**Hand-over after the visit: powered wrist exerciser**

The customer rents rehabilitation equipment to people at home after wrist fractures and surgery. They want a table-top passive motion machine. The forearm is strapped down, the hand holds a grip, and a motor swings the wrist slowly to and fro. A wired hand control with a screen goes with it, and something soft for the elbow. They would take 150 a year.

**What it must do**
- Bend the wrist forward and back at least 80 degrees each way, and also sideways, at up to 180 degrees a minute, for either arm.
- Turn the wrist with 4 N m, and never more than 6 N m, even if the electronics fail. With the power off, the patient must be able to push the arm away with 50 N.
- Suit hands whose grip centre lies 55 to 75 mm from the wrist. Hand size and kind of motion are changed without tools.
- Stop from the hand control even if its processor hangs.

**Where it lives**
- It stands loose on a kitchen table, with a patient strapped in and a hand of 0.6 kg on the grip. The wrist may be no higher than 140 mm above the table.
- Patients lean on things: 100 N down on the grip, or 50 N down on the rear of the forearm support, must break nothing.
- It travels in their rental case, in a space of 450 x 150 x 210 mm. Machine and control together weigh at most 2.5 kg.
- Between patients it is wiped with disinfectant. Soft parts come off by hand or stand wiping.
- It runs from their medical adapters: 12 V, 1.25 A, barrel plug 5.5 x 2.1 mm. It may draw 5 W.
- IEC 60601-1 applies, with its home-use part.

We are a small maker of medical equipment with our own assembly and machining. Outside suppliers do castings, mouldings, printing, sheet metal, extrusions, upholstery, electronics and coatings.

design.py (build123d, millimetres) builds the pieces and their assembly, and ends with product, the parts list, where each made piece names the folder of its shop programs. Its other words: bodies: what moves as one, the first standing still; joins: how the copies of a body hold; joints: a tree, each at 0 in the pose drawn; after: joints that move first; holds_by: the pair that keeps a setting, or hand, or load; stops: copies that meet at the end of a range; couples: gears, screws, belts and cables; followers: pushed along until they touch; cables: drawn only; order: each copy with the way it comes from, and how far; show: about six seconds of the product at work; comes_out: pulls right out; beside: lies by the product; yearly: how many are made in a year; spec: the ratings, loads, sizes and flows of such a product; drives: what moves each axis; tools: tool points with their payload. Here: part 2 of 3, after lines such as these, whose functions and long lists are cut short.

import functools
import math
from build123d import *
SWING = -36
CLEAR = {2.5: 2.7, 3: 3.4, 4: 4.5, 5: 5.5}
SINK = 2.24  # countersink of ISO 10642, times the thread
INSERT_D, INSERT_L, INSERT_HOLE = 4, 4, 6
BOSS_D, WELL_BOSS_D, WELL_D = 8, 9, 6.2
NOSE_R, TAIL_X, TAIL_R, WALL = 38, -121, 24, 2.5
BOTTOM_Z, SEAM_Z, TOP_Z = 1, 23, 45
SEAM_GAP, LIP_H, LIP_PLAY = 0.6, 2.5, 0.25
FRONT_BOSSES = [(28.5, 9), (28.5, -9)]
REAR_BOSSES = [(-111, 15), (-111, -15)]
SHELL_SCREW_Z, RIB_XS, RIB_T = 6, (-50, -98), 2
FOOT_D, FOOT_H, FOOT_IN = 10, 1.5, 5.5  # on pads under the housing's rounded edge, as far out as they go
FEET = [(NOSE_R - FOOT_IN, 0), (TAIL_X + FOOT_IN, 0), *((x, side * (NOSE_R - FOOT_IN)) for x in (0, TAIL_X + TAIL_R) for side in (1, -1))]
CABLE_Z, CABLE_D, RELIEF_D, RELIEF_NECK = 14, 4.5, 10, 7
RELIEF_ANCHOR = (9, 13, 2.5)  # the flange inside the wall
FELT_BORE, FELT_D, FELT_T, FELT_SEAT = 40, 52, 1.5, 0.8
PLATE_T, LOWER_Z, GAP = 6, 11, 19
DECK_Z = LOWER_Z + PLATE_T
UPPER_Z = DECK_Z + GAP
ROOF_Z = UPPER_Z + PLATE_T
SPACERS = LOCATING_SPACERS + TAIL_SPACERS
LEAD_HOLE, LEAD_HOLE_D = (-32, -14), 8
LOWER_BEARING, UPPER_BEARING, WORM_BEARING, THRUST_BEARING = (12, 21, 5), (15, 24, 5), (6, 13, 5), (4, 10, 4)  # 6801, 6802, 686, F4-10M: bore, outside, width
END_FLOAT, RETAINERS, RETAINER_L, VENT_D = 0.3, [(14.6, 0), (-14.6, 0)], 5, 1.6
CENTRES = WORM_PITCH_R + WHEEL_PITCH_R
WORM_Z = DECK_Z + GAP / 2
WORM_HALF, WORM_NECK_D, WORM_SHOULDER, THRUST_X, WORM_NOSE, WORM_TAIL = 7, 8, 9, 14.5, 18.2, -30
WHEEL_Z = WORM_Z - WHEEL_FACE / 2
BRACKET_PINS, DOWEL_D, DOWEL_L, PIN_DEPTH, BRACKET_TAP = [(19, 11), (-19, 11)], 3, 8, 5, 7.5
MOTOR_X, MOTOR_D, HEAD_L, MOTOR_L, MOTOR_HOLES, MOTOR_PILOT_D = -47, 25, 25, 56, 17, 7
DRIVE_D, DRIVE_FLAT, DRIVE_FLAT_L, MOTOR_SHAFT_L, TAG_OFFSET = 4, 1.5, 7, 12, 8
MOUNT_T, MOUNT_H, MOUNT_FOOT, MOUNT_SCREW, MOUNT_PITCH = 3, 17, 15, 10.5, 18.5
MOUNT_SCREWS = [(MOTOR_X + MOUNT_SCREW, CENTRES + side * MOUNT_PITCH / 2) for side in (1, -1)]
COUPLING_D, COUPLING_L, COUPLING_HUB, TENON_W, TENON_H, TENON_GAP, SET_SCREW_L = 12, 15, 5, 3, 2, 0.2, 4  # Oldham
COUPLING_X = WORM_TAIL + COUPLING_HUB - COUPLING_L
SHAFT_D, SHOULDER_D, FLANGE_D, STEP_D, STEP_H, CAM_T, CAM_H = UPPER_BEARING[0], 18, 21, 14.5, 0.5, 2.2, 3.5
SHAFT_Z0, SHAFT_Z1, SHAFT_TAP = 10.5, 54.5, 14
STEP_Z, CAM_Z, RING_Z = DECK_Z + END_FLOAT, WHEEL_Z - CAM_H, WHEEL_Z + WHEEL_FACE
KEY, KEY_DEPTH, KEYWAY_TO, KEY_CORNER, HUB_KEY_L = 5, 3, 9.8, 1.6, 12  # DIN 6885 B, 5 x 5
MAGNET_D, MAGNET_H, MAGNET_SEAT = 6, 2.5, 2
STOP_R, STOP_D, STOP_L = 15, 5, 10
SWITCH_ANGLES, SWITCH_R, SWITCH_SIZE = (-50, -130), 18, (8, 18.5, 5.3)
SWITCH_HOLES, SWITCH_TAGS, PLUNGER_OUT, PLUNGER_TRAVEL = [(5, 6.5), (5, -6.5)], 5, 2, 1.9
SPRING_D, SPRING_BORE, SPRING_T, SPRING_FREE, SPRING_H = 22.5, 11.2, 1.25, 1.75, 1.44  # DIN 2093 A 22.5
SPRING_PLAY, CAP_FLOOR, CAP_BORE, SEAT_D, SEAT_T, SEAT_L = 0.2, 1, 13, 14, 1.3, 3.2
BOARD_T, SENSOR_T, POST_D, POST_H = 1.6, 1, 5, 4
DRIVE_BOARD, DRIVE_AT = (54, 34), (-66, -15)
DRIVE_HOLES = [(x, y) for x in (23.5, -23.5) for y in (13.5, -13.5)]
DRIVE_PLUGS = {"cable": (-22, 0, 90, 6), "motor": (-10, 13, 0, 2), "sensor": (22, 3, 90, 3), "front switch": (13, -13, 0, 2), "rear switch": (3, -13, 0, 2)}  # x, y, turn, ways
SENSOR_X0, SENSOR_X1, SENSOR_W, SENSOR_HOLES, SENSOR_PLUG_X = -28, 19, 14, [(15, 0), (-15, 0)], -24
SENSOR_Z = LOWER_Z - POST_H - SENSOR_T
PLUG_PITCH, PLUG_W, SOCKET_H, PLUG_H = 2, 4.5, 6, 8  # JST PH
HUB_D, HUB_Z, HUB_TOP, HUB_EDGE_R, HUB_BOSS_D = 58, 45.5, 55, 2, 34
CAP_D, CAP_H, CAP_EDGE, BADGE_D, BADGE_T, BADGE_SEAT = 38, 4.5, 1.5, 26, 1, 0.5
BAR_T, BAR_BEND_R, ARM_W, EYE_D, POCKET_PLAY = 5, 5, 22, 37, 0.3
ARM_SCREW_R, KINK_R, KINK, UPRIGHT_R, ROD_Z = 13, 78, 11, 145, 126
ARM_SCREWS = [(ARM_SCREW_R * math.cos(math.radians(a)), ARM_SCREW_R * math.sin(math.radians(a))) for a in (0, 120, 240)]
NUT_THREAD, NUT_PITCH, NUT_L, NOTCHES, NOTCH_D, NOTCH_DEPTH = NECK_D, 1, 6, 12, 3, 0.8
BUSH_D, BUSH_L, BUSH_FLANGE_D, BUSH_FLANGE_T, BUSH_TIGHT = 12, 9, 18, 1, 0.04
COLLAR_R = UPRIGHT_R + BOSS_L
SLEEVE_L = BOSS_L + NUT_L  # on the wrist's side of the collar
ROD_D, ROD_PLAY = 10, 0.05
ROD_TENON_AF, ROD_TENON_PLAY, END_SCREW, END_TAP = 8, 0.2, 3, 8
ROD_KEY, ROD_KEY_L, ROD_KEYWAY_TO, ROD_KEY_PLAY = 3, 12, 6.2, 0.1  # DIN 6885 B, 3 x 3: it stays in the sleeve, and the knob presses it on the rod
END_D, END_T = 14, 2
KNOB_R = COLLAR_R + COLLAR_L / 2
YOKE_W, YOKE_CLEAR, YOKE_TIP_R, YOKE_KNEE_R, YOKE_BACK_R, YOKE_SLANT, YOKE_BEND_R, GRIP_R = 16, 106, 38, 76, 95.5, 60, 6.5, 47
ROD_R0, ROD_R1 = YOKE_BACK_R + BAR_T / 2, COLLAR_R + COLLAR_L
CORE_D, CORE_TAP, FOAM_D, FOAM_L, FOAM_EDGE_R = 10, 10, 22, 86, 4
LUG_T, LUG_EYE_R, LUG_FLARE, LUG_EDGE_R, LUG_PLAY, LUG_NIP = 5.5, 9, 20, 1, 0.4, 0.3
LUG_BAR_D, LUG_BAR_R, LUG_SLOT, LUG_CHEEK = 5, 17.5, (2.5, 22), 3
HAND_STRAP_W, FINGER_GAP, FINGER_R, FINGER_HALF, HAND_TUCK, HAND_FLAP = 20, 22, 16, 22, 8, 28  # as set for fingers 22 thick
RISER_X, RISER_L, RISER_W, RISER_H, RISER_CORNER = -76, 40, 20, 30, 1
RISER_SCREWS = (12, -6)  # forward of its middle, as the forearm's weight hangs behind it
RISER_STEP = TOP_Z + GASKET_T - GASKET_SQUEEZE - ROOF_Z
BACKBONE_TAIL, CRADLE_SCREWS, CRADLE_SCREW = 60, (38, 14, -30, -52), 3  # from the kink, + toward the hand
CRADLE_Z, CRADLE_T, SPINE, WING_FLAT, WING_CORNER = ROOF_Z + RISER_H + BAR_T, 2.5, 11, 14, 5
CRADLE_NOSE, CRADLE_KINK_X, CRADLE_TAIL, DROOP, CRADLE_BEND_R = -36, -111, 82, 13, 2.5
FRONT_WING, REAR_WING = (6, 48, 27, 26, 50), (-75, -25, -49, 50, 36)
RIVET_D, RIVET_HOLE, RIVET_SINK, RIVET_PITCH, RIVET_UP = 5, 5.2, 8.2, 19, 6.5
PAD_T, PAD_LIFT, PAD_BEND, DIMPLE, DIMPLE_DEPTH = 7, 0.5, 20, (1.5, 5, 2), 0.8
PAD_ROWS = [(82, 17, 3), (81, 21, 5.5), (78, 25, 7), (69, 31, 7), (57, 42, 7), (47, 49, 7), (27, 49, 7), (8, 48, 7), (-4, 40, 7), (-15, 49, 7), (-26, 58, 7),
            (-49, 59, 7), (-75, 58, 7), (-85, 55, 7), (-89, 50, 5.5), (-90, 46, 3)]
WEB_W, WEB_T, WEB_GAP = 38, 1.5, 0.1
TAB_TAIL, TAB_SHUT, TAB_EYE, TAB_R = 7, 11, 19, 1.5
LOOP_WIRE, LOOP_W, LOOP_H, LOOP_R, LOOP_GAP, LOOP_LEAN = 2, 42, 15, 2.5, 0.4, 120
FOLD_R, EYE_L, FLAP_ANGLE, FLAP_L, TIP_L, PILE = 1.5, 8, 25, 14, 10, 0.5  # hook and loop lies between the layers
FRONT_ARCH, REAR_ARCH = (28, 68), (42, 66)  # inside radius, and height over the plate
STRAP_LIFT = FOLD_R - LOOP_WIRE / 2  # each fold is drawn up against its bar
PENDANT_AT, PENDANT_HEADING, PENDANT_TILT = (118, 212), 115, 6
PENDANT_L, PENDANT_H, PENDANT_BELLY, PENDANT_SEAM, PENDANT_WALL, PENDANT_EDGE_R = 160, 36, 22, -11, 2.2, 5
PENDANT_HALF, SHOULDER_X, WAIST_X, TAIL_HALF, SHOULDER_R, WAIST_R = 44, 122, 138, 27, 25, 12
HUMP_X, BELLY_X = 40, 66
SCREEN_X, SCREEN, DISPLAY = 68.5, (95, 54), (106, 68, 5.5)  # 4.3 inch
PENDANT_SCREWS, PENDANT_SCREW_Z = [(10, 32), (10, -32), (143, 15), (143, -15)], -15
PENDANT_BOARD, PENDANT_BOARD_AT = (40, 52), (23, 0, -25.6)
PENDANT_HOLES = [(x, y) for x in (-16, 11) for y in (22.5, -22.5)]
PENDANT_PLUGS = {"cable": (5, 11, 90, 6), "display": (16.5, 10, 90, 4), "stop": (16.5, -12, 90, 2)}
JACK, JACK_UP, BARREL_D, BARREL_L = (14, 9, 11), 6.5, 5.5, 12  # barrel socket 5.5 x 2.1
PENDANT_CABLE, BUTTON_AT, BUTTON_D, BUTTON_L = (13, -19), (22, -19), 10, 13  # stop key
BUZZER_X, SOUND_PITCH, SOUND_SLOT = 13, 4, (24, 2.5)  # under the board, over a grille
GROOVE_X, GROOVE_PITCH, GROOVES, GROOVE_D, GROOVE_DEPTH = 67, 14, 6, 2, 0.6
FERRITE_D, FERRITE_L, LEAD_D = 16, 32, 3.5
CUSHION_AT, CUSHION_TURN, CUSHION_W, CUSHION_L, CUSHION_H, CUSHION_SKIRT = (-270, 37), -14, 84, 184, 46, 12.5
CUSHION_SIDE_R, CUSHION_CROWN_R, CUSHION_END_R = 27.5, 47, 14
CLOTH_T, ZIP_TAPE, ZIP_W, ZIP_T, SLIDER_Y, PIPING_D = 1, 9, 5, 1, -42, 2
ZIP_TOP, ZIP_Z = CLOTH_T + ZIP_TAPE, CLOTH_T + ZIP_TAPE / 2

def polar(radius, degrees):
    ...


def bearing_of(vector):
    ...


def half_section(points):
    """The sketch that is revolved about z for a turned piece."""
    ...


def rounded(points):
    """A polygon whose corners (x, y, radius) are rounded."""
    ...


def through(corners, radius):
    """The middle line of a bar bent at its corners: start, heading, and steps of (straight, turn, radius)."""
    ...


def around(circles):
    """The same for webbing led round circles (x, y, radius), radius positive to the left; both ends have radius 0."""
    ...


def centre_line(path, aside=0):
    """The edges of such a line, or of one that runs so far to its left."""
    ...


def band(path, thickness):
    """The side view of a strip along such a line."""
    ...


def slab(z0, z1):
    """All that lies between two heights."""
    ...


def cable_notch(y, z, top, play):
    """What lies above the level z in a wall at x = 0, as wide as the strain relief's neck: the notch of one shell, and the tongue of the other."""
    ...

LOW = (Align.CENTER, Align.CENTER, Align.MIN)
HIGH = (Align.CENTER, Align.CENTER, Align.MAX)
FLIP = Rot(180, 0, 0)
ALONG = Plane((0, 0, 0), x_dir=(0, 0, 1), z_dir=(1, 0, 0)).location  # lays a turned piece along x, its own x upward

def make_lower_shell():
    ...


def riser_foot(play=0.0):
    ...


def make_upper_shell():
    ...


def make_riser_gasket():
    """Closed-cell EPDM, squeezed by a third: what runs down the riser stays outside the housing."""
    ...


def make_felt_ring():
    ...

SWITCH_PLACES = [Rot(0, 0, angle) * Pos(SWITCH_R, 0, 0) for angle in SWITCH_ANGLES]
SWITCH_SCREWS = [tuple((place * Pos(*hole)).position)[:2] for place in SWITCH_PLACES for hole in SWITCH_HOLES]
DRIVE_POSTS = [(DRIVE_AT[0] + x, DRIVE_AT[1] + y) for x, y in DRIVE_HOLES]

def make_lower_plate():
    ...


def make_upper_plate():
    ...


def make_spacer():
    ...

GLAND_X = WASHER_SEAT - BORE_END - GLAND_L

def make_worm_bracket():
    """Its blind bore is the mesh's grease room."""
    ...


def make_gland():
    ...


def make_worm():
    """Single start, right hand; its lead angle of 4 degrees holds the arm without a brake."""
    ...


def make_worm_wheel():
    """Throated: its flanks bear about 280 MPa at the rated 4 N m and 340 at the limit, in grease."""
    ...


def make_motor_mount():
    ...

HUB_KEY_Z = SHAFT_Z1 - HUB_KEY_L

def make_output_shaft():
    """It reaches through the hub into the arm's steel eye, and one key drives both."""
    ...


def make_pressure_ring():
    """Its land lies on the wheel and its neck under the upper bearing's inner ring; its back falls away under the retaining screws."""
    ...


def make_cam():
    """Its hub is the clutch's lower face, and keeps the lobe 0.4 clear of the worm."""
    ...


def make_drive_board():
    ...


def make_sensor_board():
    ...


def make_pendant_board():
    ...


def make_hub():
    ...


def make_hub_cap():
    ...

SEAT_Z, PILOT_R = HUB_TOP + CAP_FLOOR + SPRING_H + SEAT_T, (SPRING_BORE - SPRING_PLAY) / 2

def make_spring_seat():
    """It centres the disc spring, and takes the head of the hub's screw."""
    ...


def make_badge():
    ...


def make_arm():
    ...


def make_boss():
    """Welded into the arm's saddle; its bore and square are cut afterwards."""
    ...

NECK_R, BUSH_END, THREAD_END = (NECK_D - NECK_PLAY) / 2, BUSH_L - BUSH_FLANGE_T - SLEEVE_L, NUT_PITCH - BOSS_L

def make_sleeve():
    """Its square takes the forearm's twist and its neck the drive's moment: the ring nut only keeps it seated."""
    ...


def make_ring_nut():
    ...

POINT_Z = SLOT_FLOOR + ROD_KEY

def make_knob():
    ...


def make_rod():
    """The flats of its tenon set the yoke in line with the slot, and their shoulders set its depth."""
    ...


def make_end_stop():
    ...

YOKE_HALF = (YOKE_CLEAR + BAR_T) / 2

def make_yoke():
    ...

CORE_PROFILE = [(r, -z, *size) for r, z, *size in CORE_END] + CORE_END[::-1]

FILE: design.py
def make_grip_core():
    with BuildPart() as core:
        revolve(half_section(CORE_PROFILE), Axis.Z)
    return core.part


def make_grip_foam():
    with BuildPart() as foam:
        Cylinder(FOAM_D / 2, FOAM_L)
        fillet(foam.edges().filter_by(GeomType.CIRCLE), FOAM_EDGE_R)
        Hole(CORE_D / 2)
    return foam.part


LUG_Z, LUG_HALF_W = (FOAM_L + LUG_T) / 2 - LUG_NIP, LUG_SLOT[1] / 2 + LUG_CHEEK


def make_strap_lug():
    """It swivels on the grip's core, and the hand strap is folded round its bar."""
    nose, heel = LUG_EYE_R / math.sin(math.radians(LUG_FLARE)), -LUG_BAR_R - LUG_T / 2 - 0.5
    shoulder = nose - LUG_HALF_W / math.tan(math.radians(LUG_FLARE))
    flank = [(shoulder, LUG_HALF_W, LUG_EYE_R), (heel, LUG_HALF_W, 2 * LUG_EDGE_R)]
    with BuildPart() as lug:
        extrude(rounded([(nose, 0, LUG_EYE_R), *flank, *[(x, -y, radius) for x, y, radius in reversed(flank)]]), LUG_T / 2, both=True)
        fillet(lug.edges().filter_by(Plane.XY), LUG_EDGE_R)
        with Locations((LUG_BAR_D / 2 + LUG_SLOT[0] - LUG_BAR_R, 0)):
            Box(LUG_BAR_R, LUG_SLOT[1], 2 * LUG_T, align=(Align.MAX, Align.CENTER, Align.CENTER), mode=Mode.SUBTRACT)
        with Locations((-LUG_BAR_R, 0)):
            Cylinder(LUG_BAR_D / 2, LUG_SLOT[1] + LUG_CHEEK, rotation=(90, 0, 0))
        Hole((CORE_D + LUG_PLAY) / 2)
    return lug.part


def hand_strap_path():
    """x runs along the grip and y away from it. Over the fingers and round both bars; both ends fold back, the far one over the near one."""
    layer, fold, corner = WEB_T + PILE, (LUG_BAR_D + WEB_T) / 2, FINGER_R + WEB_T / 2
    centre = FOAM_D / 2 + FINGER_GAP - FINGER_R
    return around([(HAND_TUCK, centre + corner + layer, 0), (-FINGER_HALF, centre, corner + layer), (-LUG_Z, LUG_BAR_R, fold), (-FINGER_HALF, centre, -corner),
                   (FINGER_HALF, centre, -corner), (LUG_Z, LUG_BAR_R, fold), (FINGER_HALF, centre, corner + layer), (HAND_TUCK, centre + 2 * layer, corner),
                   (-HAND_FLAP, centre + corner + 2 * layer, 0)])


HAND_STRAP_PATH = hand_strap_path()


def make_hand_strap():
    """Back-to-back hook and loop, without a hole: it is drawn up to fingers of 12 to 30, peels open at its flap, and pulls out of the lugs for washing.
    At the limit of 6 N m each leg pulls with 80 N, and half of that shears a closure of 8 cm2."""
    with BuildPart() as strap:
        extrude(Plane.XZ * band(HAND_STRAP_PATH, WEB_T), HAND_STRAP_W / 2, both=True)
    return strap.part


# ---------------------------------------------------------------- riser, cradle and straps

def make_riser():
    """Its foot stands on the upper plate, and so sets how far its shoulder squeezes the gasket."""
    with BuildPart() as riser:
        with BuildSketch(Plane.YZ):
            RectangleRounded(RISER_W, RISER_H, RISER_CORNER)
        extrude(amount=RISER_L / 2, both=True)
        with BuildSketch(Plane.XY.offset(-RISER_H / 2)):
            Rectangle(RISER_L, RISER_W)
            add(riser_foot(), mode=Mode.SUBTRACT)
        extrude(amount=RISER_STEP, mode=Mode.SUBTRACT)
        with Locations(*[(x, 0) for x in RISER_SCREWS]):
            Hole(CLEAR[5] / 2)
    return riser.part


# The cradle's origin is the kink of the plate's underside.
SLOPE = Rot(0, -DROOP, 0)
WINGS = [(FRONT_WING, Location()), (REAR_WING, SLOPE)]
RISER_HOLES = [Pos(RISER_X + x - CRADLE_KINK_X, 0, 0) for x in RISER_SCREWS]
CRADLE_HOLES = [(SLOPE if along < 0 else Location()) * Pos(along, 0, 0) for along in CRADLE_SCREWS]


def spine_path(nose, tail, height, radius):
    """The line from tail to nose, so high over the plate's underside."""
    end = polar(-tail, DROOP) + polar(height, DROOP + 90)
    return through([(end.X, end.Y), (-height * math.tan(math.radians(DROOP / 2)), height), (nose - CRADLE_KINK_X, height)], radius)


BACKBONE_PATH = spine_path(RISER_X + RISER_L / 2, BACKBONE_TAIL, -BAR_T / 2, BAR_BEND_R + BAR_T / 2)


def make_backbone():
    """It carries the rear wings"""
    with BuildPart() as backbone:
        extrude(Plane.XZ * band(BACKBONE_PATH, BAR_T), RISER_W / 2, both=True)
        with Locations(*RISER_HOLES):
            CounterSinkHole(CLEAR[5] / 2, SINK * 5 / 2, counter_sink_angle=90)
        with Locations(*CRADLE_HOLES):
            Hole(CRADLE_SCREW / 2)
    return backbone.part


def trough(across, radius, angle):
    """The point (y, z) and slope of the cradle's underside, so far from its middle."""
    slope = min(max(math.degrees((across - SPINE) / radius), 0), angle)
    beyond = across - SPINE - math.radians(slope) * radius
    return Vector(SPINE, radius) + polar(radius, slope - 90) + polar(beyond, slope), slope


def wing_flat(wing, side):
    """Where a wing's straight part begins under its strap: y up the wing, z into the trough."""
    _, _, middle, radius, angle = wing
    point, _ = trough(SPINE + math.radians(angle) * radius, radius, angle)
    return Pos(middle, 0, 0) * Rot(0, 0, 90 - 90 * side) * Pos(0, point.X, point.Y) * Rot(angle, 0, 0)


TAB_PLACES = [tilt * wing_flat(wing, side) for wing, tilt in WINGS for side in (1, -1)]
RIVET_PLACES = [tab * Pos(x, RIVET_UP, CRADLE_T) for tab in TAB_PLACES for x in (RIVET_PITCH / 2, -RIVET_PITCH / 2)]


def cradle_body(under=0.0):
    """The spine and its four wings; under makes it thicker below."""
    thick, mid = CRADLE_T + under, (CRADLE_T - under) / 2
    with BuildPart() as body:
        spine = spine_path(CRADLE_NOSE, CRADLE_TAIL, mid, CRADLE_BEND_R + thick / 2)
        extrude(Plane.XZ * band(spine, thick), SPINE - 1, both=True)
        for (start, end, _, radius, angle), tilt in WINGS:
            with BuildPart(mode=Mode.PRIVATE) as wing:
                section = band((Vector(0, mid), 0, [(SPINE, angle, radius - mid), (WING_FLAT, 0, 0)]), thick)
                extrude(Plane.YZ.offset(start) * section, end - start, dir=(1, 0, 0))
                tip = wing.faces().sort_by(Axis.Z)[-1]
                fillet(tip.edges().sort_by(SortBy.LENGTH)[:2], WING_CORNER)
                mirror(about=Plane.XZ)
            add(tilt * wing.part)
    return body.part


def make_cradle_plate():
    with BuildPart() as plate:
        add(cradle_body())
        with Locations(*RIVET_PLACES):  # no head stands proud under the forearm
            CounterSinkHole(RIVET_HOLE / 2, RIVET_SINK / 2, 2 * CRADLE_T, counter_sink_angle=90)
        with Locations(*[place * Pos(0, 0, CRADLE_T) for place in CRADLE_HOLES]):
            CounterSinkHole(CLEAR[CRADLE_SCREW] / 2, SINK * CRADLE_SCREW / 2, counter_sink_angle=90)
    return plate.part


def eased(rows, count):
    """Rows at even steps, on curves that pass through the given ones and never overshoot them."""
    steps = [math.dist(a, b) for a, b in zip(rows, rows[1:])]
    rates = [[(v - u) / h for u, v in zip(a, b)] for a, b, h in zip(rows, rows[1:], steps)]
    slopes = [rates[0], *([2 * p * q / (p + q) if p * q > 0 else 0 for p, q in zip(a, b)] for a, b in zip(rates, rates[1:])), rates[-1]]
    for i in range(count):
        s, k = i * sum(steps) / (count - 1), 0
        while k < len(steps) - 1 and s > steps[k]:
            s, k = s - steps[k], k + 1
        t, h = s / steps[k], steps[k]
        yield [(1 + 2 * t) * (1 - t) ** 2 * a + t * (1 - t) ** 2 * h * p + t * t * (3 - 2 * t) * b + t * t * (t - 1) * h * q
               for a, b, p, q in zip(rows[k], rows[k + 1], slopes[k], slopes[k + 1])]


def pad_stations():
    """For each section of the pad: its plane, its thickness, and the points and slopes of its middle line from rim to rim."""
    for along, half, thick in eased(PAD_ROWS, 48):
        bent = min(max(0.5 - along / (2 * PAD_BEND), 0), 1)
        setback = PAD_BEND * bent * (1 - bent)
        origin = polar(along, DROOP if along < 0 else 0) + Vector(0, -setback * math.radians(DROOP) * min(bent, 1 - bent) / max(bent, 1 - bent))
        plane = Plane((origin.X, 0, origin.Y), x_dir=(0, 1, 0), z_dir=(math.cos(math.radians(DROOP * bent)), 0, math.sin(math.radians(DROOP * bent))))
        share = min(max((FRONT_WING[0] - along) / (FRONT_WING[0] - REAR_WING[1]), 0), 1)
        share = share * share * (3 - 2 * share)
        radius, angle = (a + (b - a) * share for a, b in zip(FRONT_WING[3:], REAR_WING[3:]))
        line = []
        for k in range(-5, 6):
            point, slope = trough(half * abs(k) / 5, radius, angle)
            point += polar(PAD_LIFT + PAD_T / 2, slope + 90)
            line.append((Vector(math.copysign(point.X, k), point.Y), math.copysign(slope, k)))
        yield plane, thick, line


@functools.cache
def pad_body():
    sections = []
    for plane, thick, line in pad_stations():
        above, below = ([point + polar(side * thick / 2, slope + 90) for point, slope in line] for side in (1, -1))
        ways = [polar(1, line[0][1]), polar(1, line[-1][1])]
        faces = [Edge.make_spline(points, ways, parameters=[k * (line[1][0] - line[0][0]).length for k in range(len(line))], scale=False) for points in (above, below)]
        rims = [Edge.make_three_point_arc(above[k], line[k][0] + way * (thick / 2), below[k]) for k, way in ((0, -ways[0]), (-1, ways[1]))]
        sections.append(plane * Wire([faces[0], rims[1], faces[1], rims[0]]))
    return Solid.make_loft(sections)


def make_cradle_pad():
    with BuildPart() as pad:
        add(pad_body())
        add(cradle_body(under=2), mode=Mode.SUBTRACT)
        with Locations(*[place * Pos(0, 0, PAD_LIFT + PAD_T - CRADLE_T - DIMPLE_DEPTH) for place in RIVET_PLACES]):
            Cone(*DIMPLE, align=LOW, mode=Mode.SUBTRACT)
    return pad.part


TAB_INNER, TAB_OUTER, TAB_BEND = -WEB_T / 2, -1.5 * WEB_T - WEB_GAP, TAB_R + WEB_T / 2
TAB_BAR = (TAB_EYE, TAB_INNER - TAB_BEND)
TAB_PATH = around([(-TAB_TAIL, TAB_INNER, 0), (*TAB_BAR, -TAB_BEND), (TAB_SHUT, TAB_OUTER - TAB_BEND, TAB_BEND), (-TAB_TAIL, TAB_OUTER, 0)])


def make_loop_tab():
    with BuildPart() as tab:
        extrude(Plane.YZ * band(TAB_PATH, WEB_T), WEB_W / 2, both=True)
        with Locations((0, RIVET_UP)):
            with GridLocations(RIVET_PITCH, 0, 2, 1):
                Hole(RIVET_HOLE / 2)
    return tab.part


def make_loop():
    with BuildPart() as loop:
        with BuildLine() as wire:  # spring wire, whose ends meet inside the tab
            FilletPolyline((0, 0), (LOOP_W / 2, 0), (LOOP_W / 2, LOOP_H), (-LOOP_W / 2, LOOP_H), (-LOOP_W / 2, 0), (-LOOP_GAP, 0), radius=LOOP_R)
            Line((-LOOP_GAP, 0), (0, 0))
        with BuildSketch(Plane.YZ):
            Circle(LOOP_WIRE / 2)
        sweep(path=wire.wire())
    return loop.part


def loop_place(wing, side):
    """Each loop is drawn up against the fold of its tab, and leans in toward the forearm."""
    return wing_flat(wing, side) * Pos(0, TAB_BAR[0] + TAB_R - LOOP_WIRE / 2, TAB_BAR[1]) * Rot(LOOP_LEAN - wing[4], 0, 0)


def strap_path(wing, arch):
    """Over the forearm and through both loops; both ends fold back, the far one over the near one. The origin lies between the loops' bars."""
    bar, lift = (loop_place(wing, 1) * Pos(0, LOOP_H, 0)).position, STRAP_LIFT
    radius, centre, layer, fold = arch[0] + WEB_T / 2, arch[1] - arch[0] - bar.Z, WEB_T + PILE, FOLD_R + WEB_T / 2
    leg = bearing_of(Vector(-bar.Y, centre - lift)) - math.degrees(math.asin((radius + fold) / math.hypot(bar.Y, centre - lift)))
    shut = Vector(bar.Y, lift) + polar(EYE_L, leg) + polar(layer, leg - 90)
    flap = Vector(0, centre) + polar(radius + 2 * layer, 90 + FLAP_ANGLE) + polar(FLAP_L, 180 + FLAP_ANGLE)
    tuck = Vector(0, centre) + polar(radius + layer, 95) + polar(2, 5)
    return around([(tuck.X, tuck.Y, 0), (0, centre, radius + layer), (-shut.X, shut.Y, -fold), (-bar.Y, lift, fold), (0, centre, -radius), (bar.Y, lift, fold),
                   (shut.X, shut.Y, -fold), (0, centre, radius + 2 * layer), (flap.X, flap.Y, 0)])


def strap_place(wing):
    return Pos(wing[2], 0, (loop_place(wing, 1) * Pos(0, LOOP_H, 0)).position.Z)


FRONT_STRAP_PATH = strap_path(FRONT_WING, FRONT_ARCH)
REAR_STRAP_PATH = strap_path(REAR_WING, REAR_ARCH)


def make_front_strap():
    with BuildPart() as strap:
        extrude(Plane.YZ * band(FRONT_STRAP_PATH, WEB_T), WEB_W / 2, both=True)
    return strap.part


def make_rear_strap():
    with BuildPart() as strap:
        extrude(Plane.YZ * band(REAR_STRAP_PATH, WEB_T), WEB_W / 2, both=True)
    return strap.part


def make_strap_tip():
    """It is sewn across the flap, and gives the fingers an edge to peel it by."""
    with BuildPart() as tip:
        Box(WEB_W, TIP_L, WEB_T, align=(Align.CENTER, Align.MIN, Align.MIN))
    return tip.part


def tip_place(wing, path):
    end = centre_line(path)[-1] @ 1
    return strap_place(wing) * Pos(0, end.X, end.Y) * Rot(FLAP_ANGLE, 0, 0) * Pos(0, 0, WEB_T / 2)


# ---------------------------------------------------------------- pendant

@functools.cache
def pendant_body(inset):
    """It lies on the hump under its head and on its tail, so that the screen leans toward the user."""
    rise = math.tan(math.radians(PENDANT_TILT))
    side = rounded([(0, -PENDANT_H, 8), (HUMP_X, HUMP_X * rise - PENDANT_H, 25), (BELLY_X, -PENDANT_BELLY, 40), ((PENDANT_H - PENDANT_BELLY) / rise, -PENDANT_BELLY, 60),
                    (PENDANT_L, PENDANT_L * rise - PENDANT_H, 7), (PENDANT_L, 0, 7), (9, 0, 12), (0, -9, 12)])
    flank = [(-10, PENDANT_HALF), (SHOULDER_X, PENDANT_HALF, SHOULDER_R), (WAIST_X, TAIL_HALF, WAIST_R), (PENDANT_L + 10, TAIL_HALF)]
    plan = rounded([(x, -y, *radius) for x, y, *radius in flank] + flank[::-1])
    if inset:
        side, plan = (Face(face.outer_wire().offset_2d(-inset)) for face in (side, plan))
    with BuildPart() as body:
        extrude(Plane.XZ * side, 2 * PENDANT_HALF, both=True)
        extrude(plan, 2 * PENDANT_H, both=True, mode=Mode.INTERSECT)
        fillet([edge for edge in body.edges() if abs(edge.center().Y) > 1 and not (edge.geom_type == GeomType.LINE and abs((edge % 0.5).Z) > 0.99
                                                                                    and 1 + inset < edge.center().X < PENDANT_L - 1 - inset)], PENDANT_EDGE_R - inset)
    return body.part


PENDANT_POSTS = [(PENDANT_BOARD_AT[0] + x, y) for x, y in PENDANT_HOLES]
JACK_Z = PENDANT_BOARD_AT[2] + BOARD_T + JACK_UP
BUTTON_PLACE = Pos(BUTTON_AT[0], -PENDANT_HALF, BUTTON_AT[1]) * Rot(90, 0, 0)


def pendant_posts(places, diameter, z0, z1):
    """Posts that end inside the pendant's wall."""
    return [pendant_body(PENDANT_WALL / 2) & Solid.make_cylinder(diameter / 2, z1 - z0, Plane((x, y, z0))) for x, y in places]


def finger_grooves():
    with BuildSketch() as grooves:
        with Locations((GROOVE_X, 0)):
            with GridLocations(GROOVE_PITCH, 2 * (PENDANT_HALF - GROOVE_DEPTH) + GROOVE_D, GROOVES, 2):
                Circle(GROOVE_D / 2)
    return grooves.sketch


def make_pendant_top():
    with BuildPart() as shell:
        add(pendant_body(0) & slab(PENDANT_SEAM + SEAM_GAP / 2, 1))
        add(pendant_body(PENDANT_WALL / 2 - LIP_PLAY / 2) & slab(PENDANT_SEAM, PENDANT_SEAM + LIP_H), mode=Mode.SUBTRACT)
        add(pendant_body(0) & cable_notch(PENDANT_CABLE[0], PENDANT_CABLE[1] + RELIEF_NECK / 2, PENDANT_SEAM + LIP_H, -LIP_PLAY))
        add(pendant_body(PENDANT_WALL), mode=Mode.SUBTRACT)
        add(pendant_posts(PENDANT_SCREWS, BOSS_D, PENDANT_SEAM, 0))
        with Locations(*[(x, y, PENDANT_SEAM) for x, y in PENDANT_SCREWS]):
            Cylinder(INSERT_D / 2, INSERT_HOLE, align=LOW, mode=Mode.SUBTRACT)
        with Locations((SCREEN_X, 0, -PENDANT_WALL)):
            with GridLocations(0, DISPLAY[1] + RIB_T + 2 * LIP_PLAY, 1, 2):  # these locate the display
                Box(DISPLAY[0] * 0.8, RIB_T, 3, align=HIGH)
        with BuildSketch(Plane.XY.offset(-PENDANT_WALL)):
            with Locations((SCREEN_X, 0)):
                Rectangle(*SCREEN)
        extrude(amount=PENDANT_WALL, taper=-20, mode=Mode.SUBTRACT)
        extrude(finger_grooves(), -PENDANT_H, mode=Mode.SUBTRACT)
    return shell.part


def make_pendant_base():
    with BuildPart() as shell:
        add(pendant_body(0) & slab(-2 * PENDANT_H, PENDANT_SEAM - SEAM_GAP / 2))
        add(pendant_body(PENDANT_WALL / 2 + LIP_PLAY / 2) & slab(PENDANT_SEAM - 1, PENDANT_SEAM + LIP_H))
        add(pendant_body(PENDANT_WALL), mode=Mode.SUBTRACT)
        add(pendant_posts(PENDANT_SCREWS, WELL_BOSS_D, -PENDANT_H, PENDANT_SEAM))
        add(pendant_posts(PENDANT_POSTS, POST_D + 0.5, -PENDANT_H, PENDANT_BOARD_AT[2]))
        with Locations(*[Pos(x, y, -PENDANT_H) * FLIP for x, y in PENDANT_SCREWS]):
            CounterBoreHole(CLEAR[3] / 2, WELL_D / 2, PENDANT_H + PENDANT_SCREW_Z, PENDANT_H + PENDANT_SEAM)
        with Locations(*[(x, y, PENDANT_BOARD_AT[2]) for x, y in PENDANT_POSTS]):
            Cylinder(0.85, 5.5, align=HIGH, mode=Mode.SUBTRACT)
        with BuildSketch(Plane(PENDANT_BOARD_AT)):
            with Locations((BUZZER_X + SOUND_PITCH / 2, 0)):
                with GridLocations(SOUND_PITCH, 0, 4, 1):
                    SlotOverall(*SOUND_SLOT, rotation=90)
        extrude(amount=-PENDANT_H, mode=Mode.SUBTRACT)
        with Locations(BUTTON_PLACE):
            Hole(BUTTON_D / 2, 2 * PENDANT_WALL)
        extrude(finger_grooves(), -PENDANT_H, mode=Mode.SUBTRACT)
        with Locations(Pos(0, 0, JACK_Z) * ALONG):
            Cylinder((BARREL_D + 1) / 2, 2 * WALL + 1, mode=Mode.SUBTRACT)
        add(cable_notch(PENDANT_CABLE[0], PENDANT_CABLE[1] - RELIEF_NECK / 2, 0, LIP_PLAY), mode=Mode.SUBTRACT)
    return shell.part


# ---------------------------------------------------------------- elbow cushion

SEAM_Y = CUSHION_L / 2 - CUSHION_END_R


def cushion_path(inset, foot):
    """Over the cushion from side to side, so far inside its cover's face."""
    half, side = CUSHION_W / 2 - inset, CUSHION_SIDE_R - inset
    return around([(half, foot, 0), (half - side, CUSHION_SKIRT, side), (0, CUSHION_H - CUSHION_CROWN_R, CUSHION_CROWN_R - inset), (side - half, CUSHION_SKIRT, side),
                   (-half, foot, 0)])


@functools.cache
def cushion_body(inset):
    edges = centre_line(cushion_path(inset, CLOTH_T))
    with BuildPart() as body:
        extrude(Plane.XZ * Face(Wire([*edges, Edge.make_line(edges[-1] @ 1, edges[0] @ 0)])), CUSHION_L / 2 - inset, both=True)
        fillet([edge for edge in body.edges() if abs(edge.center().Y) > 1 and edge.center().Z > 2 * CLOTH_T], CUSHION_END_R - inset)
    return body.part


def cushion_plan(inset):
    with BuildSketch() as plan:
        RectangleRounded(CUSHION_W - 2 * inset, CUSHION_L - 2 * inset, CUSHION_END_R - inset)
    return plan.sketch


def make_cushion_foam():
    with BuildPart() as foam:
        add(cushion_body(CLOTH_T))
    return foam.part


COVER_PATH = cushion_path(CLOTH_T / 2, ZIP_TOP)


def make_cushion_cover():
    """One flat panel from zip to zip; seam allowances aren't drawn"""
    with BuildPart() as cover:
        extrude(Plane.XZ * band(COVER_PATH, CLOTH_T), SEAM_Y, both=True)
    return cover.part


def make_cushion_end():
    with BuildPart() as end:
        add(cushion_body(0))
        add(cushion_body(CLOTH_T), mode=Mode.SUBTRACT)
        with Locations((0, SEAM_Y, ZIP_TOP)):
            Box(2 * CUSHION_W, CUSHION_W, CUSHION_H, align=(Align.CENTER, Align.MIN, Align.MIN), mode=Mode.INTERSECT)
    return end.part


def make_cushion_base():
    with BuildPart() as base:
        extrude(cushion_plan(0), CLOTH_T)
    return base.part


# ---------------------------------------------------------------- bought parts

CAP_HEADS = {2.5: (4.5, 2.5, 2), 3: (5.5, 3, 2.5)}  # across, high, key
PAN_HEADS = {2.2: (4.2, 1.8), 2.5: (5, 2.1), 3: (5.6, 2.4)}
SUNK_KEYS = {3: 2, 4: 2.5, 5: 3}


def screw(profile, top, key=None):
    """A screw from its half section, with a hexagon socket or a cross recess."""
    with BuildPart() as body:
        revolve(half_section(profile), Axis.Z)
        with BuildSketch(Plane.XY.offset(top)):
            if key:
                RegularPolygon(key / 2, 6, major_radius=False)
            else:
                Rectangle(top * 1.2, top / 4)
                Rectangle(top / 4, top * 1.2)
        extrude(amount=-0.6 * (key or top), mode=Mode.SUBTRACT)
    return body.part


def shank(d, length):
    return [(0, -length), (d / 2, -length, d / 10)]


def make_cap_screw(d, length):
    across, high, key = CAP_HEADS[d]
    return screw([*shank(d, length), (d / 2, 0), (across / 2, 0), (across / 2, high, d / 10), (0, high)], high, key)


def make_pan_screw(d, length):
    across, high = PAN_HEADS[d]
    return screw([*shank(d, length), (d / 2, 0), (across / 2, 0), (across / 2, high, high / 2), (0, high)], high)


def make_button_screw(d, length):
    return screw([*shank(d, length), (d / 2, 0), (0.95 * d, 0), (0.95 * d, 0.3), (0.7 * d, 0.4 * d), (0.4 * d, 0.55 * d), (0, 0.55 * d)], 0.55 * d, SUNK_KEYS[d])


def make_flange_screw(d, length):
    return screw([*shank(d, length), (d / 2, 0), (1.15 * d, 0), (1.15 * d, 0.7), (0.85 * d, 0.7), (0.4 * d, 0.55 * d), (0, 0.55 * d)], 0.55 * d, SUNK_KEYS[d])


def make_raised_screw(d, length):
    """Countersunk, with a domed head."""
    with BuildPart() as body:
        with BuildSketch(Plane.XZ):
            with BuildLine():
                Polyline((0, d / 4), (0, -length), (0.4 * d, -length), (d / 2, d / 10 - length), (d / 2, (1 - SINK) * d / 2), (SINK * d / 2, 0))
                TangentArc((0, d / 4), (SINK * d / 2, 0), tangent=(1, 0))
            make_face()
        revolve(axis=Axis.Z)
        with BuildSketch(Plane.XY.offset(d / 4)):
            RegularPolygon(SUNK_KEYS[d] / 2, 6, major_radius=False)
        extrude(amount=-d / 2, mode=Mode.SUBTRACT)
    return body.part


def make_sunk_screw(d, length):
    return screw([*shank(d, length), (d / 2, (1 - SINK) * d / 2), (SINK * d / 2, 0), (0, 0)], 0, SUNK_KEYS[d])


def make_set_screw(d, length):
    return screw([*shank(d, length), (d / 2, 0), (0, 0)], 0, d / 2)

def make_tube(bore, outside, z0, z1):
    """Bearing rings, inserts, board spacers and the like."""
    with BuildPart() as tube:
        revolve(half_section([(bore / 2, z0), (outside / 2, z0), (outside / 2, z1), (bore / 2, z1)]), Axis.Z)
    return tube.part


def make_pin(d, length, edge):
    with BuildPart() as pin:
        revolve(half_section([(0, 0), (d / 2, 0, edge), (d / 2, length, edge), (0, length)]), Axis.Z)
    return pin.part


def make_key(size, length):
    with BuildPart() as key:
        Box(size, size, length, align=(Align.MAX, Align.CENTER, Align.MIN))
    return key.part


def make_coupling_hub():
    with BuildPart() as hub:
        Box(COUPLING_D, TENON_W, COUPLING_HUB + TENON_H, rotation=(0, 0, 45), align=LOW)
        Cylinder(COUPLING_D / 2, COUPLING_L, align=LOW, mode=Mode.INTERSECT)
        Cylinder(COUPLING_D / 2, COUPLING_HUB, align=LOW)
        Hole(DRIVE_D / 2)
        with Locations(Pos(0, 0, COUPLING_HUB / 2) * ALONG):
            Cylinder(1.5, COUPLING_D, align=LOW, mode=Mode.SUBTRACT)
    return hub.part


def make_coupling_disc():
    """It slides on the hubs' tenons, so that neither the worm's thrust nor an offset reaches the gearmotor."""
    length = COUPLING_L - 2 * (COUPLING_HUB + TENON_GAP)
    with BuildPart() as disc:
        Cylinder(COUPLING_D / 2, length)
        with Locations(*[Pos(0, 0, side * length / 2) * Rot(0, 0, -45 * side) for side in (1, -1)]):
            Box(COUPLING_D, TENON_W, 2 * TENON_H, mode=Mode.SUBTRACT)
    return disc.part


RIVET_GRIP = CRADLE_T + 2 * WEB_T


def make_rivet():
    """Its round head lies on the tab; its tail is set into the plate's countersink, flush under the pad."""
    rim, crown = 0.875 * RIVET_D, 0.6 * RIVET_D
    with BuildPart() as rivet:
        with BuildSketch(Plane.XZ):
            with BuildLine():
                Polyline((0, -RIVET_GRIP - crown), (0, 0), (RIVET_SINK / 2, 0), (RIVET_D / 2, (RIVET_D - RIVET_SINK) / 2), (RIVET_D / 2, -RIVET_GRIP), (rim, -RIVET_GRIP))
                TangentArc((0, -RIVET_GRIP - crown), (rim, -RIVET_GRIP), tangent=(1, 0))
            make_face()
        revolve(axis=Axis.Z)
    return rivet.part


def make_disc_spring():
    """As it is fitted: 0.31 of its 0.5 of travel is used."""
    with BuildPart() as spring:
        revolve(half_section([(SPRING_BORE / 2, SPRING_H - SPRING_T), (SPRING_D / 2, 0), (SPRING_D / 2, SPRING_T), (SPRING_BORE / 2, SPRING_H)]), Axis.Z)
    return spring.part


def make_foot():
    with BuildPart() as foot:
        revolve(half_section([(0, 0), (FOOT_D / 2, 0), (FOOT_D / 2 - 0.8, -FOOT_H), (0, -FOOT_H)]), Axis.Z)
    return foot.part


def make_gearmotor():
    with BuildPart() as motor:
        can = MOTOR_D / 2 - 0.3
        revolve(half_section([(0, -MOTOR_L - 2), (3, -MOTOR_L - 2), (3, -MOTOR_L), (can, -MOTOR_L, 1), (can, -HEAD_L), (MOTOR_D / 2, -HEAD_L), (MOTOR_D / 2, 0, 0.3),
                              (MOTOR_PILOT_D / 2, 0), (MOTOR_PILOT_D / 2, 2.5), (DRIVE_D / 2 + 0.02, 2.5), (DRIVE_D / 2 + 0.02, -4), (0, -4)]), Axis.Z)
        with GridLocations(0, MOTOR_HOLES, 1, 2):
            Cylinder(1.5, 5, align=HIGH, mode=Mode.SUBTRACT)
        with Locations((0, 0, -MOTOR_L)):
            with GridLocations(2 * TAG_OFFSET, 0, 2, 1):
                Box(0.5, 2, 3, align=HIGH)
    return motor.part


def make_motor_shaft():
    with BuildPart() as shaft:
        revolve(half_section([(0, -4), (DRIVE_D / 2, -4), (DRIVE_D / 2, MOTOR_SHAFT_L, 0.3), (0, MOTOR_SHAFT_L)]), Axis.Z)
        with Locations((DRIVE_FLAT, 0, MOTOR_SHAFT_L)):
            Box(DRIVE_D, DRIVE_D, DRIVE_FLAT_L, align=(Align.MIN, Align.CENTER, Align.MAX), mode=Mode.SUBTRACT)
    return shaft.part


INWARD = (Align.MIN, Align.CENTER, Align.CENTER)


def make_limit_switch():
    with BuildPart() as switch:
        with Locations((0, 0, SWITCH_SIZE[2] / 2)):
            Box(*SWITCH_SIZE, align=INWARD)
            Box(1, 1.3, 3, align=INWARD, mode=Mode.SUBTRACT)
            with Locations((1, 0)):
                Box(0.8 + PLUNGER_TRAVEL, 2.5, 3, align=INWARD, mode=Mode.SUBTRACT)
            with Locations(*[(SWITCH_SIZE[0], k * SWITCH_TAGS) for k in (-1, 0, 1)]):
                Box(2.5, 0.5, 1.5, align=INWARD)
        with Locations(*SWITCH_HOLES):
            Hole(3.3 / 2)
    return switch.part


def make_switch_plunger():
    with BuildPart() as plunger:
        with BuildSketch(Plane.XY.offset(SWITCH_SIZE[2] / 2)):
            with Locations((-PLUNGER_OUT, 0)):
                SlotOverall(PLUNGER_OUT + 1.8, 1.2, align=(Align.MIN, Align.CENTER))
            with Locations((1, 0)):
                Rectangle(0.8, 2.4, align=(Align.MIN, Align.CENTER))
        extrude(amount=1.45, both=True)
    return plunger.part


def make_connector(ways):
    """An upright header and its keyed plug as one piece"""
    with BuildPart() as pair:
        Box(PLUG_PITCH * (ways + 1) - 0.1, PLUG_W, SOCKET_H, align=LOW)
        Box(PLUG_PITCH * ways + 0.6, PLUG_W - 1.2, PLUG_H, align=LOW)
    return pair.part


def make_sensor_connector():
    with BuildPart() as pair:
        Box(4.3, 5, 2.9, align=LOW)
        with Locations((-1, 0, 0.3)):
            Box(4.3, 4, 2.3, align=LOW)
    return pair.part


def make_strain_relief(wall):
    """Moulded onto the cable's sheath. The wall, from z = 0, lies between its flanges and takes the pull; the square neck takes the twist."""
    with BuildPart() as relief:
        revolve(half_section([(0, -2), (RELIEF_D / 2, -2, 0.8), (RELIEF_D / 2, 0), (0, 0)]), Axis.Z)
        Box(RELIEF_NECK, RELIEF_NECK, wall, align=LOW)
        with Locations((0, 0, wall)):
            Box(*RELIEF_ANCHOR, align=LOW)
        Hole(CABLE_D / 2)
    return relief.part


def make_lead_grommet():
    neck = LEAD_HOLE_D / 2
    with BuildPart() as grommet:
        revolve(half_section([(neck - 1.5, -1), (neck + 1, -1, 0.5), (neck + 1, 0), (neck, 0), (neck, PLATE_T), (neck + 1.5, PLATE_T), (neck + 1.5, PLATE_T + 1, 0.5),
                              (neck - 1.5, PLATE_T + 1)]), Axis.Z)
    return grommet.part


def make_bush():
    outside, end = (BUSH_D + BUSH_TIGHT) / 2, BUSH_L - BUSH_FLANGE_T
    with BuildPart() as bush:
        revolve(half_section([(ROD_D / 2, -BUSH_FLANGE_T, 0.3), (BUSH_FLANGE_D / 2, -BUSH_FLANGE_T), (BUSH_FLANGE_D / 2, 0), (outside, 0), (outside, end, 0.3),
                              (ROD_D / 2, end)]), Axis.Z)
    return bush.part


def make_display():
    with BuildPart() as display:
        Box(*DISPLAY, align=HIGH)
        with Locations((DISPLAY[0] * -0.1, PENDANT_PLUGS["display"][1], -DISPLAY[2])):
            Box(6, 10, 4, align=HIGH)
    return display.part


def make_stop_key():
    """Its bezel lies outside the wall at z = 0, its barb behind it."""
    neck = BUTTON_D / 2
    with BuildPart() as key:
        revolve(half_section([(0, -BUTTON_L), (neck - 0.4, -BUTTON_L), (neck - 0.4, -PENDANT_WALL - 3), (neck + 0.4, -PENDANT_WALL), (neck, -PENDANT_WALL), (neck, 0),
                              (neck + 1.5, 0), (neck + 1.5, 1.5, 0.5), (neck - 0.5, 1.5), (neck - 0.5, 4, 1), (0, 4)]), Axis.Z)
        with Locations((0, 0, -BUTTON_L)):
            with GridLocations(4, 0, 2, 1):
                Box(2, 0.6, 4, align=HIGH)
    return key.part


def make_power_socket():
    with BuildPart() as socket:
        Box(*JACK, align=(Align.MIN, Align.CENTER, Align.MIN))
        with Locations(Pos(0, 0, JACK_UP) * ALONG):
            Cylinder(BARREL_D / 2, BARREL_L - 2, align=LOW, mode=Mode.SUBTRACT)
    return socket.part


def make_power_plug():
    with BuildPart() as plug:
        revolve(half_section([(0, -28), (2.5, -28), (3.5, -17), (4.5, -16), (4.5, 0, 0.8), (BARREL_D / 2, 0), (BARREL_D / 2, BARREL_L, 0.4), (0, BARREL_L)]), Axis.Z)
    return plug.part


def make_ferrite():
    with BuildPart() as ferrite:
        Cylinder(FERRITE_D / 2, FERRITE_L - 4)
        fillet(ferrite.edges().filter_by(GeomType.CIRCLE), 2.5)
        Cylinder(LEAD_D, FERRITE_L)
        Hole(LEAD_D / 2)
    return ferrite.part


ADAPTER = (72, 44, 30)


def make_mains_adapter():
    with BuildPart() as adapter:
        Box(*ADAPTER, align=(Align.MIN, Align.CENTER, Align.MIN))
        fillet(adapter.edges(), 5)
        with Locations(Pos(0, 0, ADAPTER[2] / 2) * ALONG):
            Cone(2.5, 4.5, 12, align=HIGH)
        with Locations(Pos(ADAPTER[0], 0, ADAPTER[2] / 2) * ALONG):  # Europlug pins, 19 apart
            with GridLocations(0, 19, 1, 2):
                Cylinder(2, 19, align=LOW)
    return adapter.part


def make_piping():
    """It is sewn into the seam round each end panel."""
    seam = Plane.XZ * Wire(centre_line(cushion_path(-PIPING_D / 2, ZIP_TOP)))
    with BuildPart() as piping:
        with BuildSketch(Plane(seam @ 0)):
            Circle(PIPING_D / 2)
        sweep(path=seam)
    return piping.part


def make_zip():
    """One tape is sewn to the base and one to the cover, which comes off for washing; both are drawn as one piece"""
    with BuildPart() as tapes:
        extrude(Plane.XY.offset(CLOTH_T) * cushion_plan(0), ZIP_TAPE)
        extrude(Plane.XY.offset(ZIP_Z) * cushion_plan(-ZIP_T), ZIP_W / 2, both=True)
        extrude(cushion_plan(CLOTH_T), ZIP_TOP, mode=Mode.SUBTRACT)
    return tapes.part


def make_zip_slider():
    with BuildPart() as slider:
        Box(3, 10, ZIP_W + 1, align=INWARD)
        with Locations(Pos(2, 0, 0) * Rot(0, 20, 0)):  # the pull
            Box(11, 6, 1.5, align=INWARD)
    return slider.part


# ---------------------------------------------------------------- places

ARM = Rot(0, 0, SWING)
CRADLE = Pos(CRADLE_KINK_X, 0, CRADLE_Z)
PENDANT = Pos(*PENDANT_AT) * Rot(0, 0, PENDANT_HEADING) * Rot(0, PENDANT_TILT, 0) * Pos(0, 0, PENDANT_H)
CUSHION = Pos(*CUSHION_AT) * Rot(0, 0, CUSHION_TURN)
GRIP = ARM * Pos(GRIP_R, 0, ROD_Z)
FINGERS = GRIP * Rot(0, 0, -90)  # the hand strap is swivelled behind the fist, over the fingers
DRIVE = Pos(*DRIVE_AT, DECK_Z + POST_H)
CONTROL = PENDANT * Pos(*PENDANT_BOARD_AT)
FERRITE = Pos(165, 100, FERRITE_D / 2) * Rot(0, 0, -92) * ALONG
MAINS = Pos(125, -215, 0) * Rot(0, 0, -80)


def on_worm(x):
    return Pos(x, CENTRES, WORM_Z) * ALONG


def on_rod(r):
    return ARM * Pos(r, 0, ROD_Z) * ALONG


def plugs(ways):
    """The places of all connectors with so many ways: on the drive board, then in the pendant. The cable's hangs under the drive board."""
    return [board * Pos(x, y, 0) * Rot(0, 0, turn) * (FLIP if board is DRIVE and name == "cable" else Pos(0, 0, BOARD_T))
            for board, table in ((DRIVE, DRIVE_PLUGS), (CONTROL, PENDANT_PLUGS)) for name, (x, y, turn, count) in table.items() if count == ways]


LOWER_RACE, UPPER_RACE = ARM * Pos(0, 0, STEP_Z - LOWER_BEARING[2]), ARM * Pos(0, 0, UPPER_Z)
WORM_BEARINGS = [on_worm(x) for x in (WORM_SHOULDER, -WORM_SHOULDER - WORM_BEARING[2])]
THRUST_BEARINGS = [on_worm(THRUST_X), on_worm(-THRUST_X) * FLIP]
COUPLING_HUBS = [on_worm(COUPLING_X), on_worm(COUPLING_X + COUPLING_L) * FLIP]
CUSHION_ENDS = [CUSHION, CUSHION * Rot(0, 0, 180)]
SWITCHES = [Pos(0, 0, DECK_Z) * place for place in SWITCH_PLACES]

if __name__ == "__main__":
    foot, spacer, rivet, tab, loop, cushion_end = make_foot(), make_spacer(), make_rivet(), make_loop_tab(), make_loop(), make_cushion_end()
    switch, plunger, insert = make_limit_switch(), make_switch_plunger(), make_tube(3, INSERT_D, -INSERT_L, 0)
    post, sunk_m4 = make_tube(2.5, POST_D, 0, POST_H), make_sunk_screw(4, 12)
    assembly = Compound(children=[
        Location() * make_lower_shell(),  # Lower shell-1
        Location() * make_upper_shell(),  # Upper shell-1
        *[Pos(x, y, FOOT_H) * foot for x, y in FEET],  # Foot
        *[Pos(x, y, DECK_Z) * FLIP * insert for x, y in FRONT_BOSSES + REAR_BOSSES],  # Insert
        *[Pos(x, y, SHELL_SCREW_Z) * FLIP * make_pan_screw(3, 16) for x, y in FRONT_BOSSES + REAR_BOSSES],  # Shell screw
        Pos(TAIL_X, 0, CABLE_Z) * ALONG * make_strain_relief(WALL),  # Strain relief-1
        Pos(0, 0, TOP_Z - FELT_SEAT) * make_felt_ring(),  # Felt ring-1
        Pos(RISER_X, 0, TOP_Z) * make_riser_gasket(),  # Riser gasket-1
        Pos(0, 0, LOWER_Z) * make_lower_plate(),  # Lower plate-1
        Pos(*LEAD_HOLE, LOWER_Z) * make_lead_grommet(),  # Lead grommet-1
        Pos(0, 0, UPPER_Z) * make_upper_plate(),  # Upper plate-1
        *[Pos(x, y, DECK_Z) * spacer for x, y in SPACERS],  # Spacer
        *[Pos(x, y, LOWER_Z) * FLIP * sunk_m4 for x, y in SPACERS],  # Chassis screw
        *[Pos(x, y, ROOF_Z) * sunk_m4 for x, y in SPACERS],  # Chassis screw
        LOWER_RACE * make_tube(15.4, LOWER_BEARING[1], 0, LOWER_BEARING[2]),  # Main bearing outer-1
        LOWER_RACE * make_tube(LOWER_BEARING[0], 14.9, 0, LOWER_BEARING[2]),  # Main bearing inner-1
        UPPER_RACE * make_tube(18.4, UPPER_BEARING[1], 0, UPPER_BEARING[2]),  # Upper bearing outer-1
        UPPER_RACE * make_tube(UPPER_BEARING[0], 17.9, 0, UPPER_BEARING[2]),  # Upper bearing inner-1
        *[Pos(x, y, UPPER_Z) * FLIP * make_flange_screw(3, RETAINER_L) for x, y in RETAINERS],  # Retaining screw
        Pos(0, -STOP_R, DECK_Z - PIN_DEPTH) * make_pin(STOP_D, STOP_L, 0.5),  # Stop pin-1
        *[Pos(x, y, DECK_Z - PIN_DEPTH) * make_pin(DOWEL_D, DOWEL_L, 0.5) for x, y in BRACKET_PINS],  # Dowel
        Pos(0, 0, DECK_Z) * make_worm_bracket(),  # Worm bracket-1
        *[Pos(x, y, ROOF_Z) * make_sunk_screw(3, 12) for x, y in BRACKET_PINS],  # Bracket screw
        on_worm(0) * make_worm(),  # Worm-1
        *[place * make_tube(8.6, WORM_BEARING[1], 0, WORM_BEARING[2]) for place in WORM_BEARINGS],  # Worm bearing outer
        *[place * make_tube(WORM_BEARING[0], 8.2, 0, WORM_BEARING[2]) for place in WORM_BEARINGS],  # Worm bearing inner
        *[place * make_tube(THRUST_BEARING[0], THRUST_BEARING[1] - 0.2, 0, 2.8) for place in THRUST_BEARINGS],  # Thrust bearing shaft washer
        *[place * make_tube(THRUST_BEARING[0] + 0.2, THRUST_BEARING[1], 2.8, THRUST_BEARING[2]) for place in THRUST_BEARINGS],  # Thrust bearing housing washer
        on_worm(GLAND_X) * make_gland(),  # Gland-1
        *[place * make_coupling_hub() for place in COUPLING_HUBS],  # Coupling hub
        on_worm(COUPLING_X + COUPLING_L / 2) * make_coupling_disc(),  # Coupling disc-1
        *[place * Pos(DRIVE_FLAT + SET_SCREW_L, 0, COUPLING_HUB / 2) * ALONG * make_set_screw(3, SET_SCREW_L) for place in COUPLING_HUBS],  # Set screw
        on_worm(MOTOR_X) * make_gearmotor(),  # Gearmotor-1
        on_worm(MOTOR_X) * make_motor_shaft(),  # Motor shaft-1
        Pos(MOTOR_X, CENTRES, DECK_Z) * make_motor_mount(),  # Motor mount-1
        *[on_worm(MOTOR_X + MOUNT_T) * Pos(0, side * MOTOR_HOLES / 2) * make_button_screw(3, 6) for side in (1, -1)],  # Motor screw
        *[Pos(x, y, DECK_Z + MOUNT_T) * make_cap_screw(3, 8) for x, y in MOUNT_SCREWS],  # Mount screw
        ARM * make_output_shaft(),  # Output shaft-1
        ARM * Pos(0, 0, SHAFT_Z0 + MAGNET_SEAT - MAGNET_H) * make_pin(MAGNET_D, MAGNET_H, 0.2),  # Magnet-1
        ARM * Pos(KEY_DEPTH - SHAFT_D / 2, 0, HUB_KEY_Z) * make_key(KEY, HUB_KEY_L),  # Hub key-1
        ARM * Pos(0, 0, CAM_Z) * make_cam(),  # Cam-1
        ARM * Pos(0, 0, WHEEL_Z) * make_worm_wheel(),  # Worm wheel-1
        ARM * Pos(0, 0, RING_Z) * make_pressure_ring(),  # Pressure ring-1
        *[place * switch for place in SWITCHES],  # Limit switch
        *[place * plunger for place in SWITCHES],  # Switch plunger
        *[Pos(x, y, DECK_Z + SWITCH_SIZE[2]) * make_cap_screw(3, 10) for x, y in SWITCH_SCREWS],  # Switch screw
        DRIVE * make_drive_board(),  # Drive board-1
        Pos(0, 0, SENSOR_Z) * make_sensor_board(),  # Sensor board-1
        *[Pos(x, y, DECK_Z) * post for x, y in DRIVE_POSTS],  # Board spacer
        *[Pos(x, y, LOWER_Z - POST_H) * post for x, y in SENSOR_HOLES],  # Board spacer
        *[DRIVE * Pos(x, y, BOARD_T) * make_cap_screw(2.5, 10) for x, y in DRIVE_HOLES],  # Board screw
        *[Pos(x, y, SENSOR_Z) * FLIP * make_pan_screw(2.5, 10) for x, y in SENSOR_HOLES],  # Sensor screw
        *[place * make_connector(2) for place in plugs(2)],  # Two-way connector
        *[place * make_connector(3) for place in plugs(3)],  # Three-way connector
        *[place * make_connector(4) for place in plugs(4)],  # Four-way connector
        *[place * make_connector(6) for place in plugs(6)],  # Six-way connector
        Pos(SENSOR_PLUG_X, 0, SENSOR_Z + SENSOR_T) * make_sensor_connector(),  # Sensor connector-1
        ARM * make_hub(),  # Hub-1
        ARM * make_arm(),  # Arm-1
        *[ARM * Pos(x, y, HUB_TOP) * sunk_m4 for x, y in ARM_SCREWS],  # Arm screw
        ARM * Pos(0, 0, HUB_TOP) * make_hub_cap(),  # Hub cap-1
        ARM * Pos(0, 0, HUB_TOP + CAP_FLOOR) * make_disc_spring(),  # Disc spring-1
        ARM * Pos(0, 0, SEAT_Z) * make_spring_seat(),  # Spring seat-1
        ARM * Pos(0, 0, SEAT_Z) * make_sunk_screw(5, 16),  # Hub screw-1
        ARM * Pos(0, 0, HUB_TOP + CAP_H - BADGE_SEAT) * make_badge(),  # Badge-1
        on_rod(UPRIGHT_R) * make_boss(),  # Boss-1
        on_rod(COLLAR_R) * make_sleeve(),  # Sleeve-1
        on_rod(COLLAR_R) * Pos(POINT_Z, 0, BUSH_END + ROD_KEY_PLAY) * make_key(ROD_KEY, ROD_KEY_L),  # Rod key-1
        on_rod(UPRIGHT_R - NUT_L) * make_ring_nut(),  # Ring nut-1
        on_rod(COLLAR_R - SLEEVE_L) * make_bush(),  # Bush-1
        ARM * Pos(KNOB_R, 0, ROD_Z) * make_knob(),  # Knob-1
        on_rod(ROD_R0) * make_rod(),  # Rod-1
        on_rod(ROD_R1) * make_end_stop(),  # End stop-1
        on_rod(ROD_R1 + END_T) * make_sunk_screw(END_SCREW, 8),  # End screw-1
        ARM * Pos(0, 0, ROD_Z) * make_yoke(),  # Yoke-1
        GRIP * make_grip_core(),  # Grip core-1
        GRIP * make_grip_foam(),  # Grip foam-1
        *[FINGERS * Pos(0, 0, side * LUG_Z) * make_strap_lug() for side in (1, -1)],  # Strap lug
        FINGERS * Rot(0, -90, 0) * make_hand_strap(),  # Hand strap-1
        *[GRIP * turn * Pos(0, 0, YOKE_HALF + BAR_T / 2) * make_raised_screw(4, 12) for turn in (Rot(0, 0, 0), FLIP)],  # Grip screw
        Pos(RISER_X, 0, ROOF_Z + RISER_H / 2) * make_riser(),  # Riser-1
        CRADLE * make_backbone(),  # Backbone-1
        *[CRADLE * place * make_sunk_screw(5, 40) for place in RISER_HOLES],  # Riser screw
        CRADLE * make_cradle_plate(),  # Cradle plate-1
        *[CRADLE * place * Pos(0, 0, CRADLE_T) * make_sunk_screw(CRADLE_SCREW, 6) for place in CRADLE_HOLES],  # Cradle screw
        CRADLE * make_cradle_pad(),  # Cradle pad-1
        *[CRADLE * place * tab for place in TAB_PLACES],  # Loop tab
        *[CRADLE * place * rivet for place in RIVET_PLACES],  # Rivet
        *[CRADLE * tilt * loop_place(wing, side) * loop for wing, tilt in WINGS for side in (1, -1)],  # Loop
        CRADLE * strap_place(FRONT_WING) * make_front_strap(),  # Front strap-1
        CRADLE * SLOPE * strap_place(REAR_WING) * make_rear_strap(),  # Rear strap-1
        *[CRADLE * tilt * tip_place(wing, path) * make_strap_tip() for (wing, tilt), path in zip(WINGS, (FRONT_STRAP_PATH, REAR_STRAP_PATH))],  # Strap tip
        PENDANT * make_pendant_base(),  # Pendant base-1
        PENDANT * make_pendant_top(),  # Pendant top-1
        *[PENDANT * Pos(x, y, PENDANT_SEAM) * FLIP * insert for x, y in PENDANT_SCREWS],  # Insert
        *[PENDANT * Pos(x, y, PENDANT_SCREW_Z) * FLIP * make_pan_screw(3, 8) for x, y in PENDANT_SCREWS],  # Pendant screw
        PENDANT * Pos(SCREEN_X, 0, -PENDANT_WALL) * make_display(),  # Display-1
        CONTROL * make_pendant_board(),  # Pendant board-1
        *[CONTROL * Pos(x, y, BOARD_T) * make_pan_screw(2.2, 6.5) for x, y in PENDANT_HOLES],  # Pendant board screw
        CONTROL * Pos(-PENDANT_BOARD[0] / 2, 0, BOARD_T) * make_power_socket(),  # Power socket-1
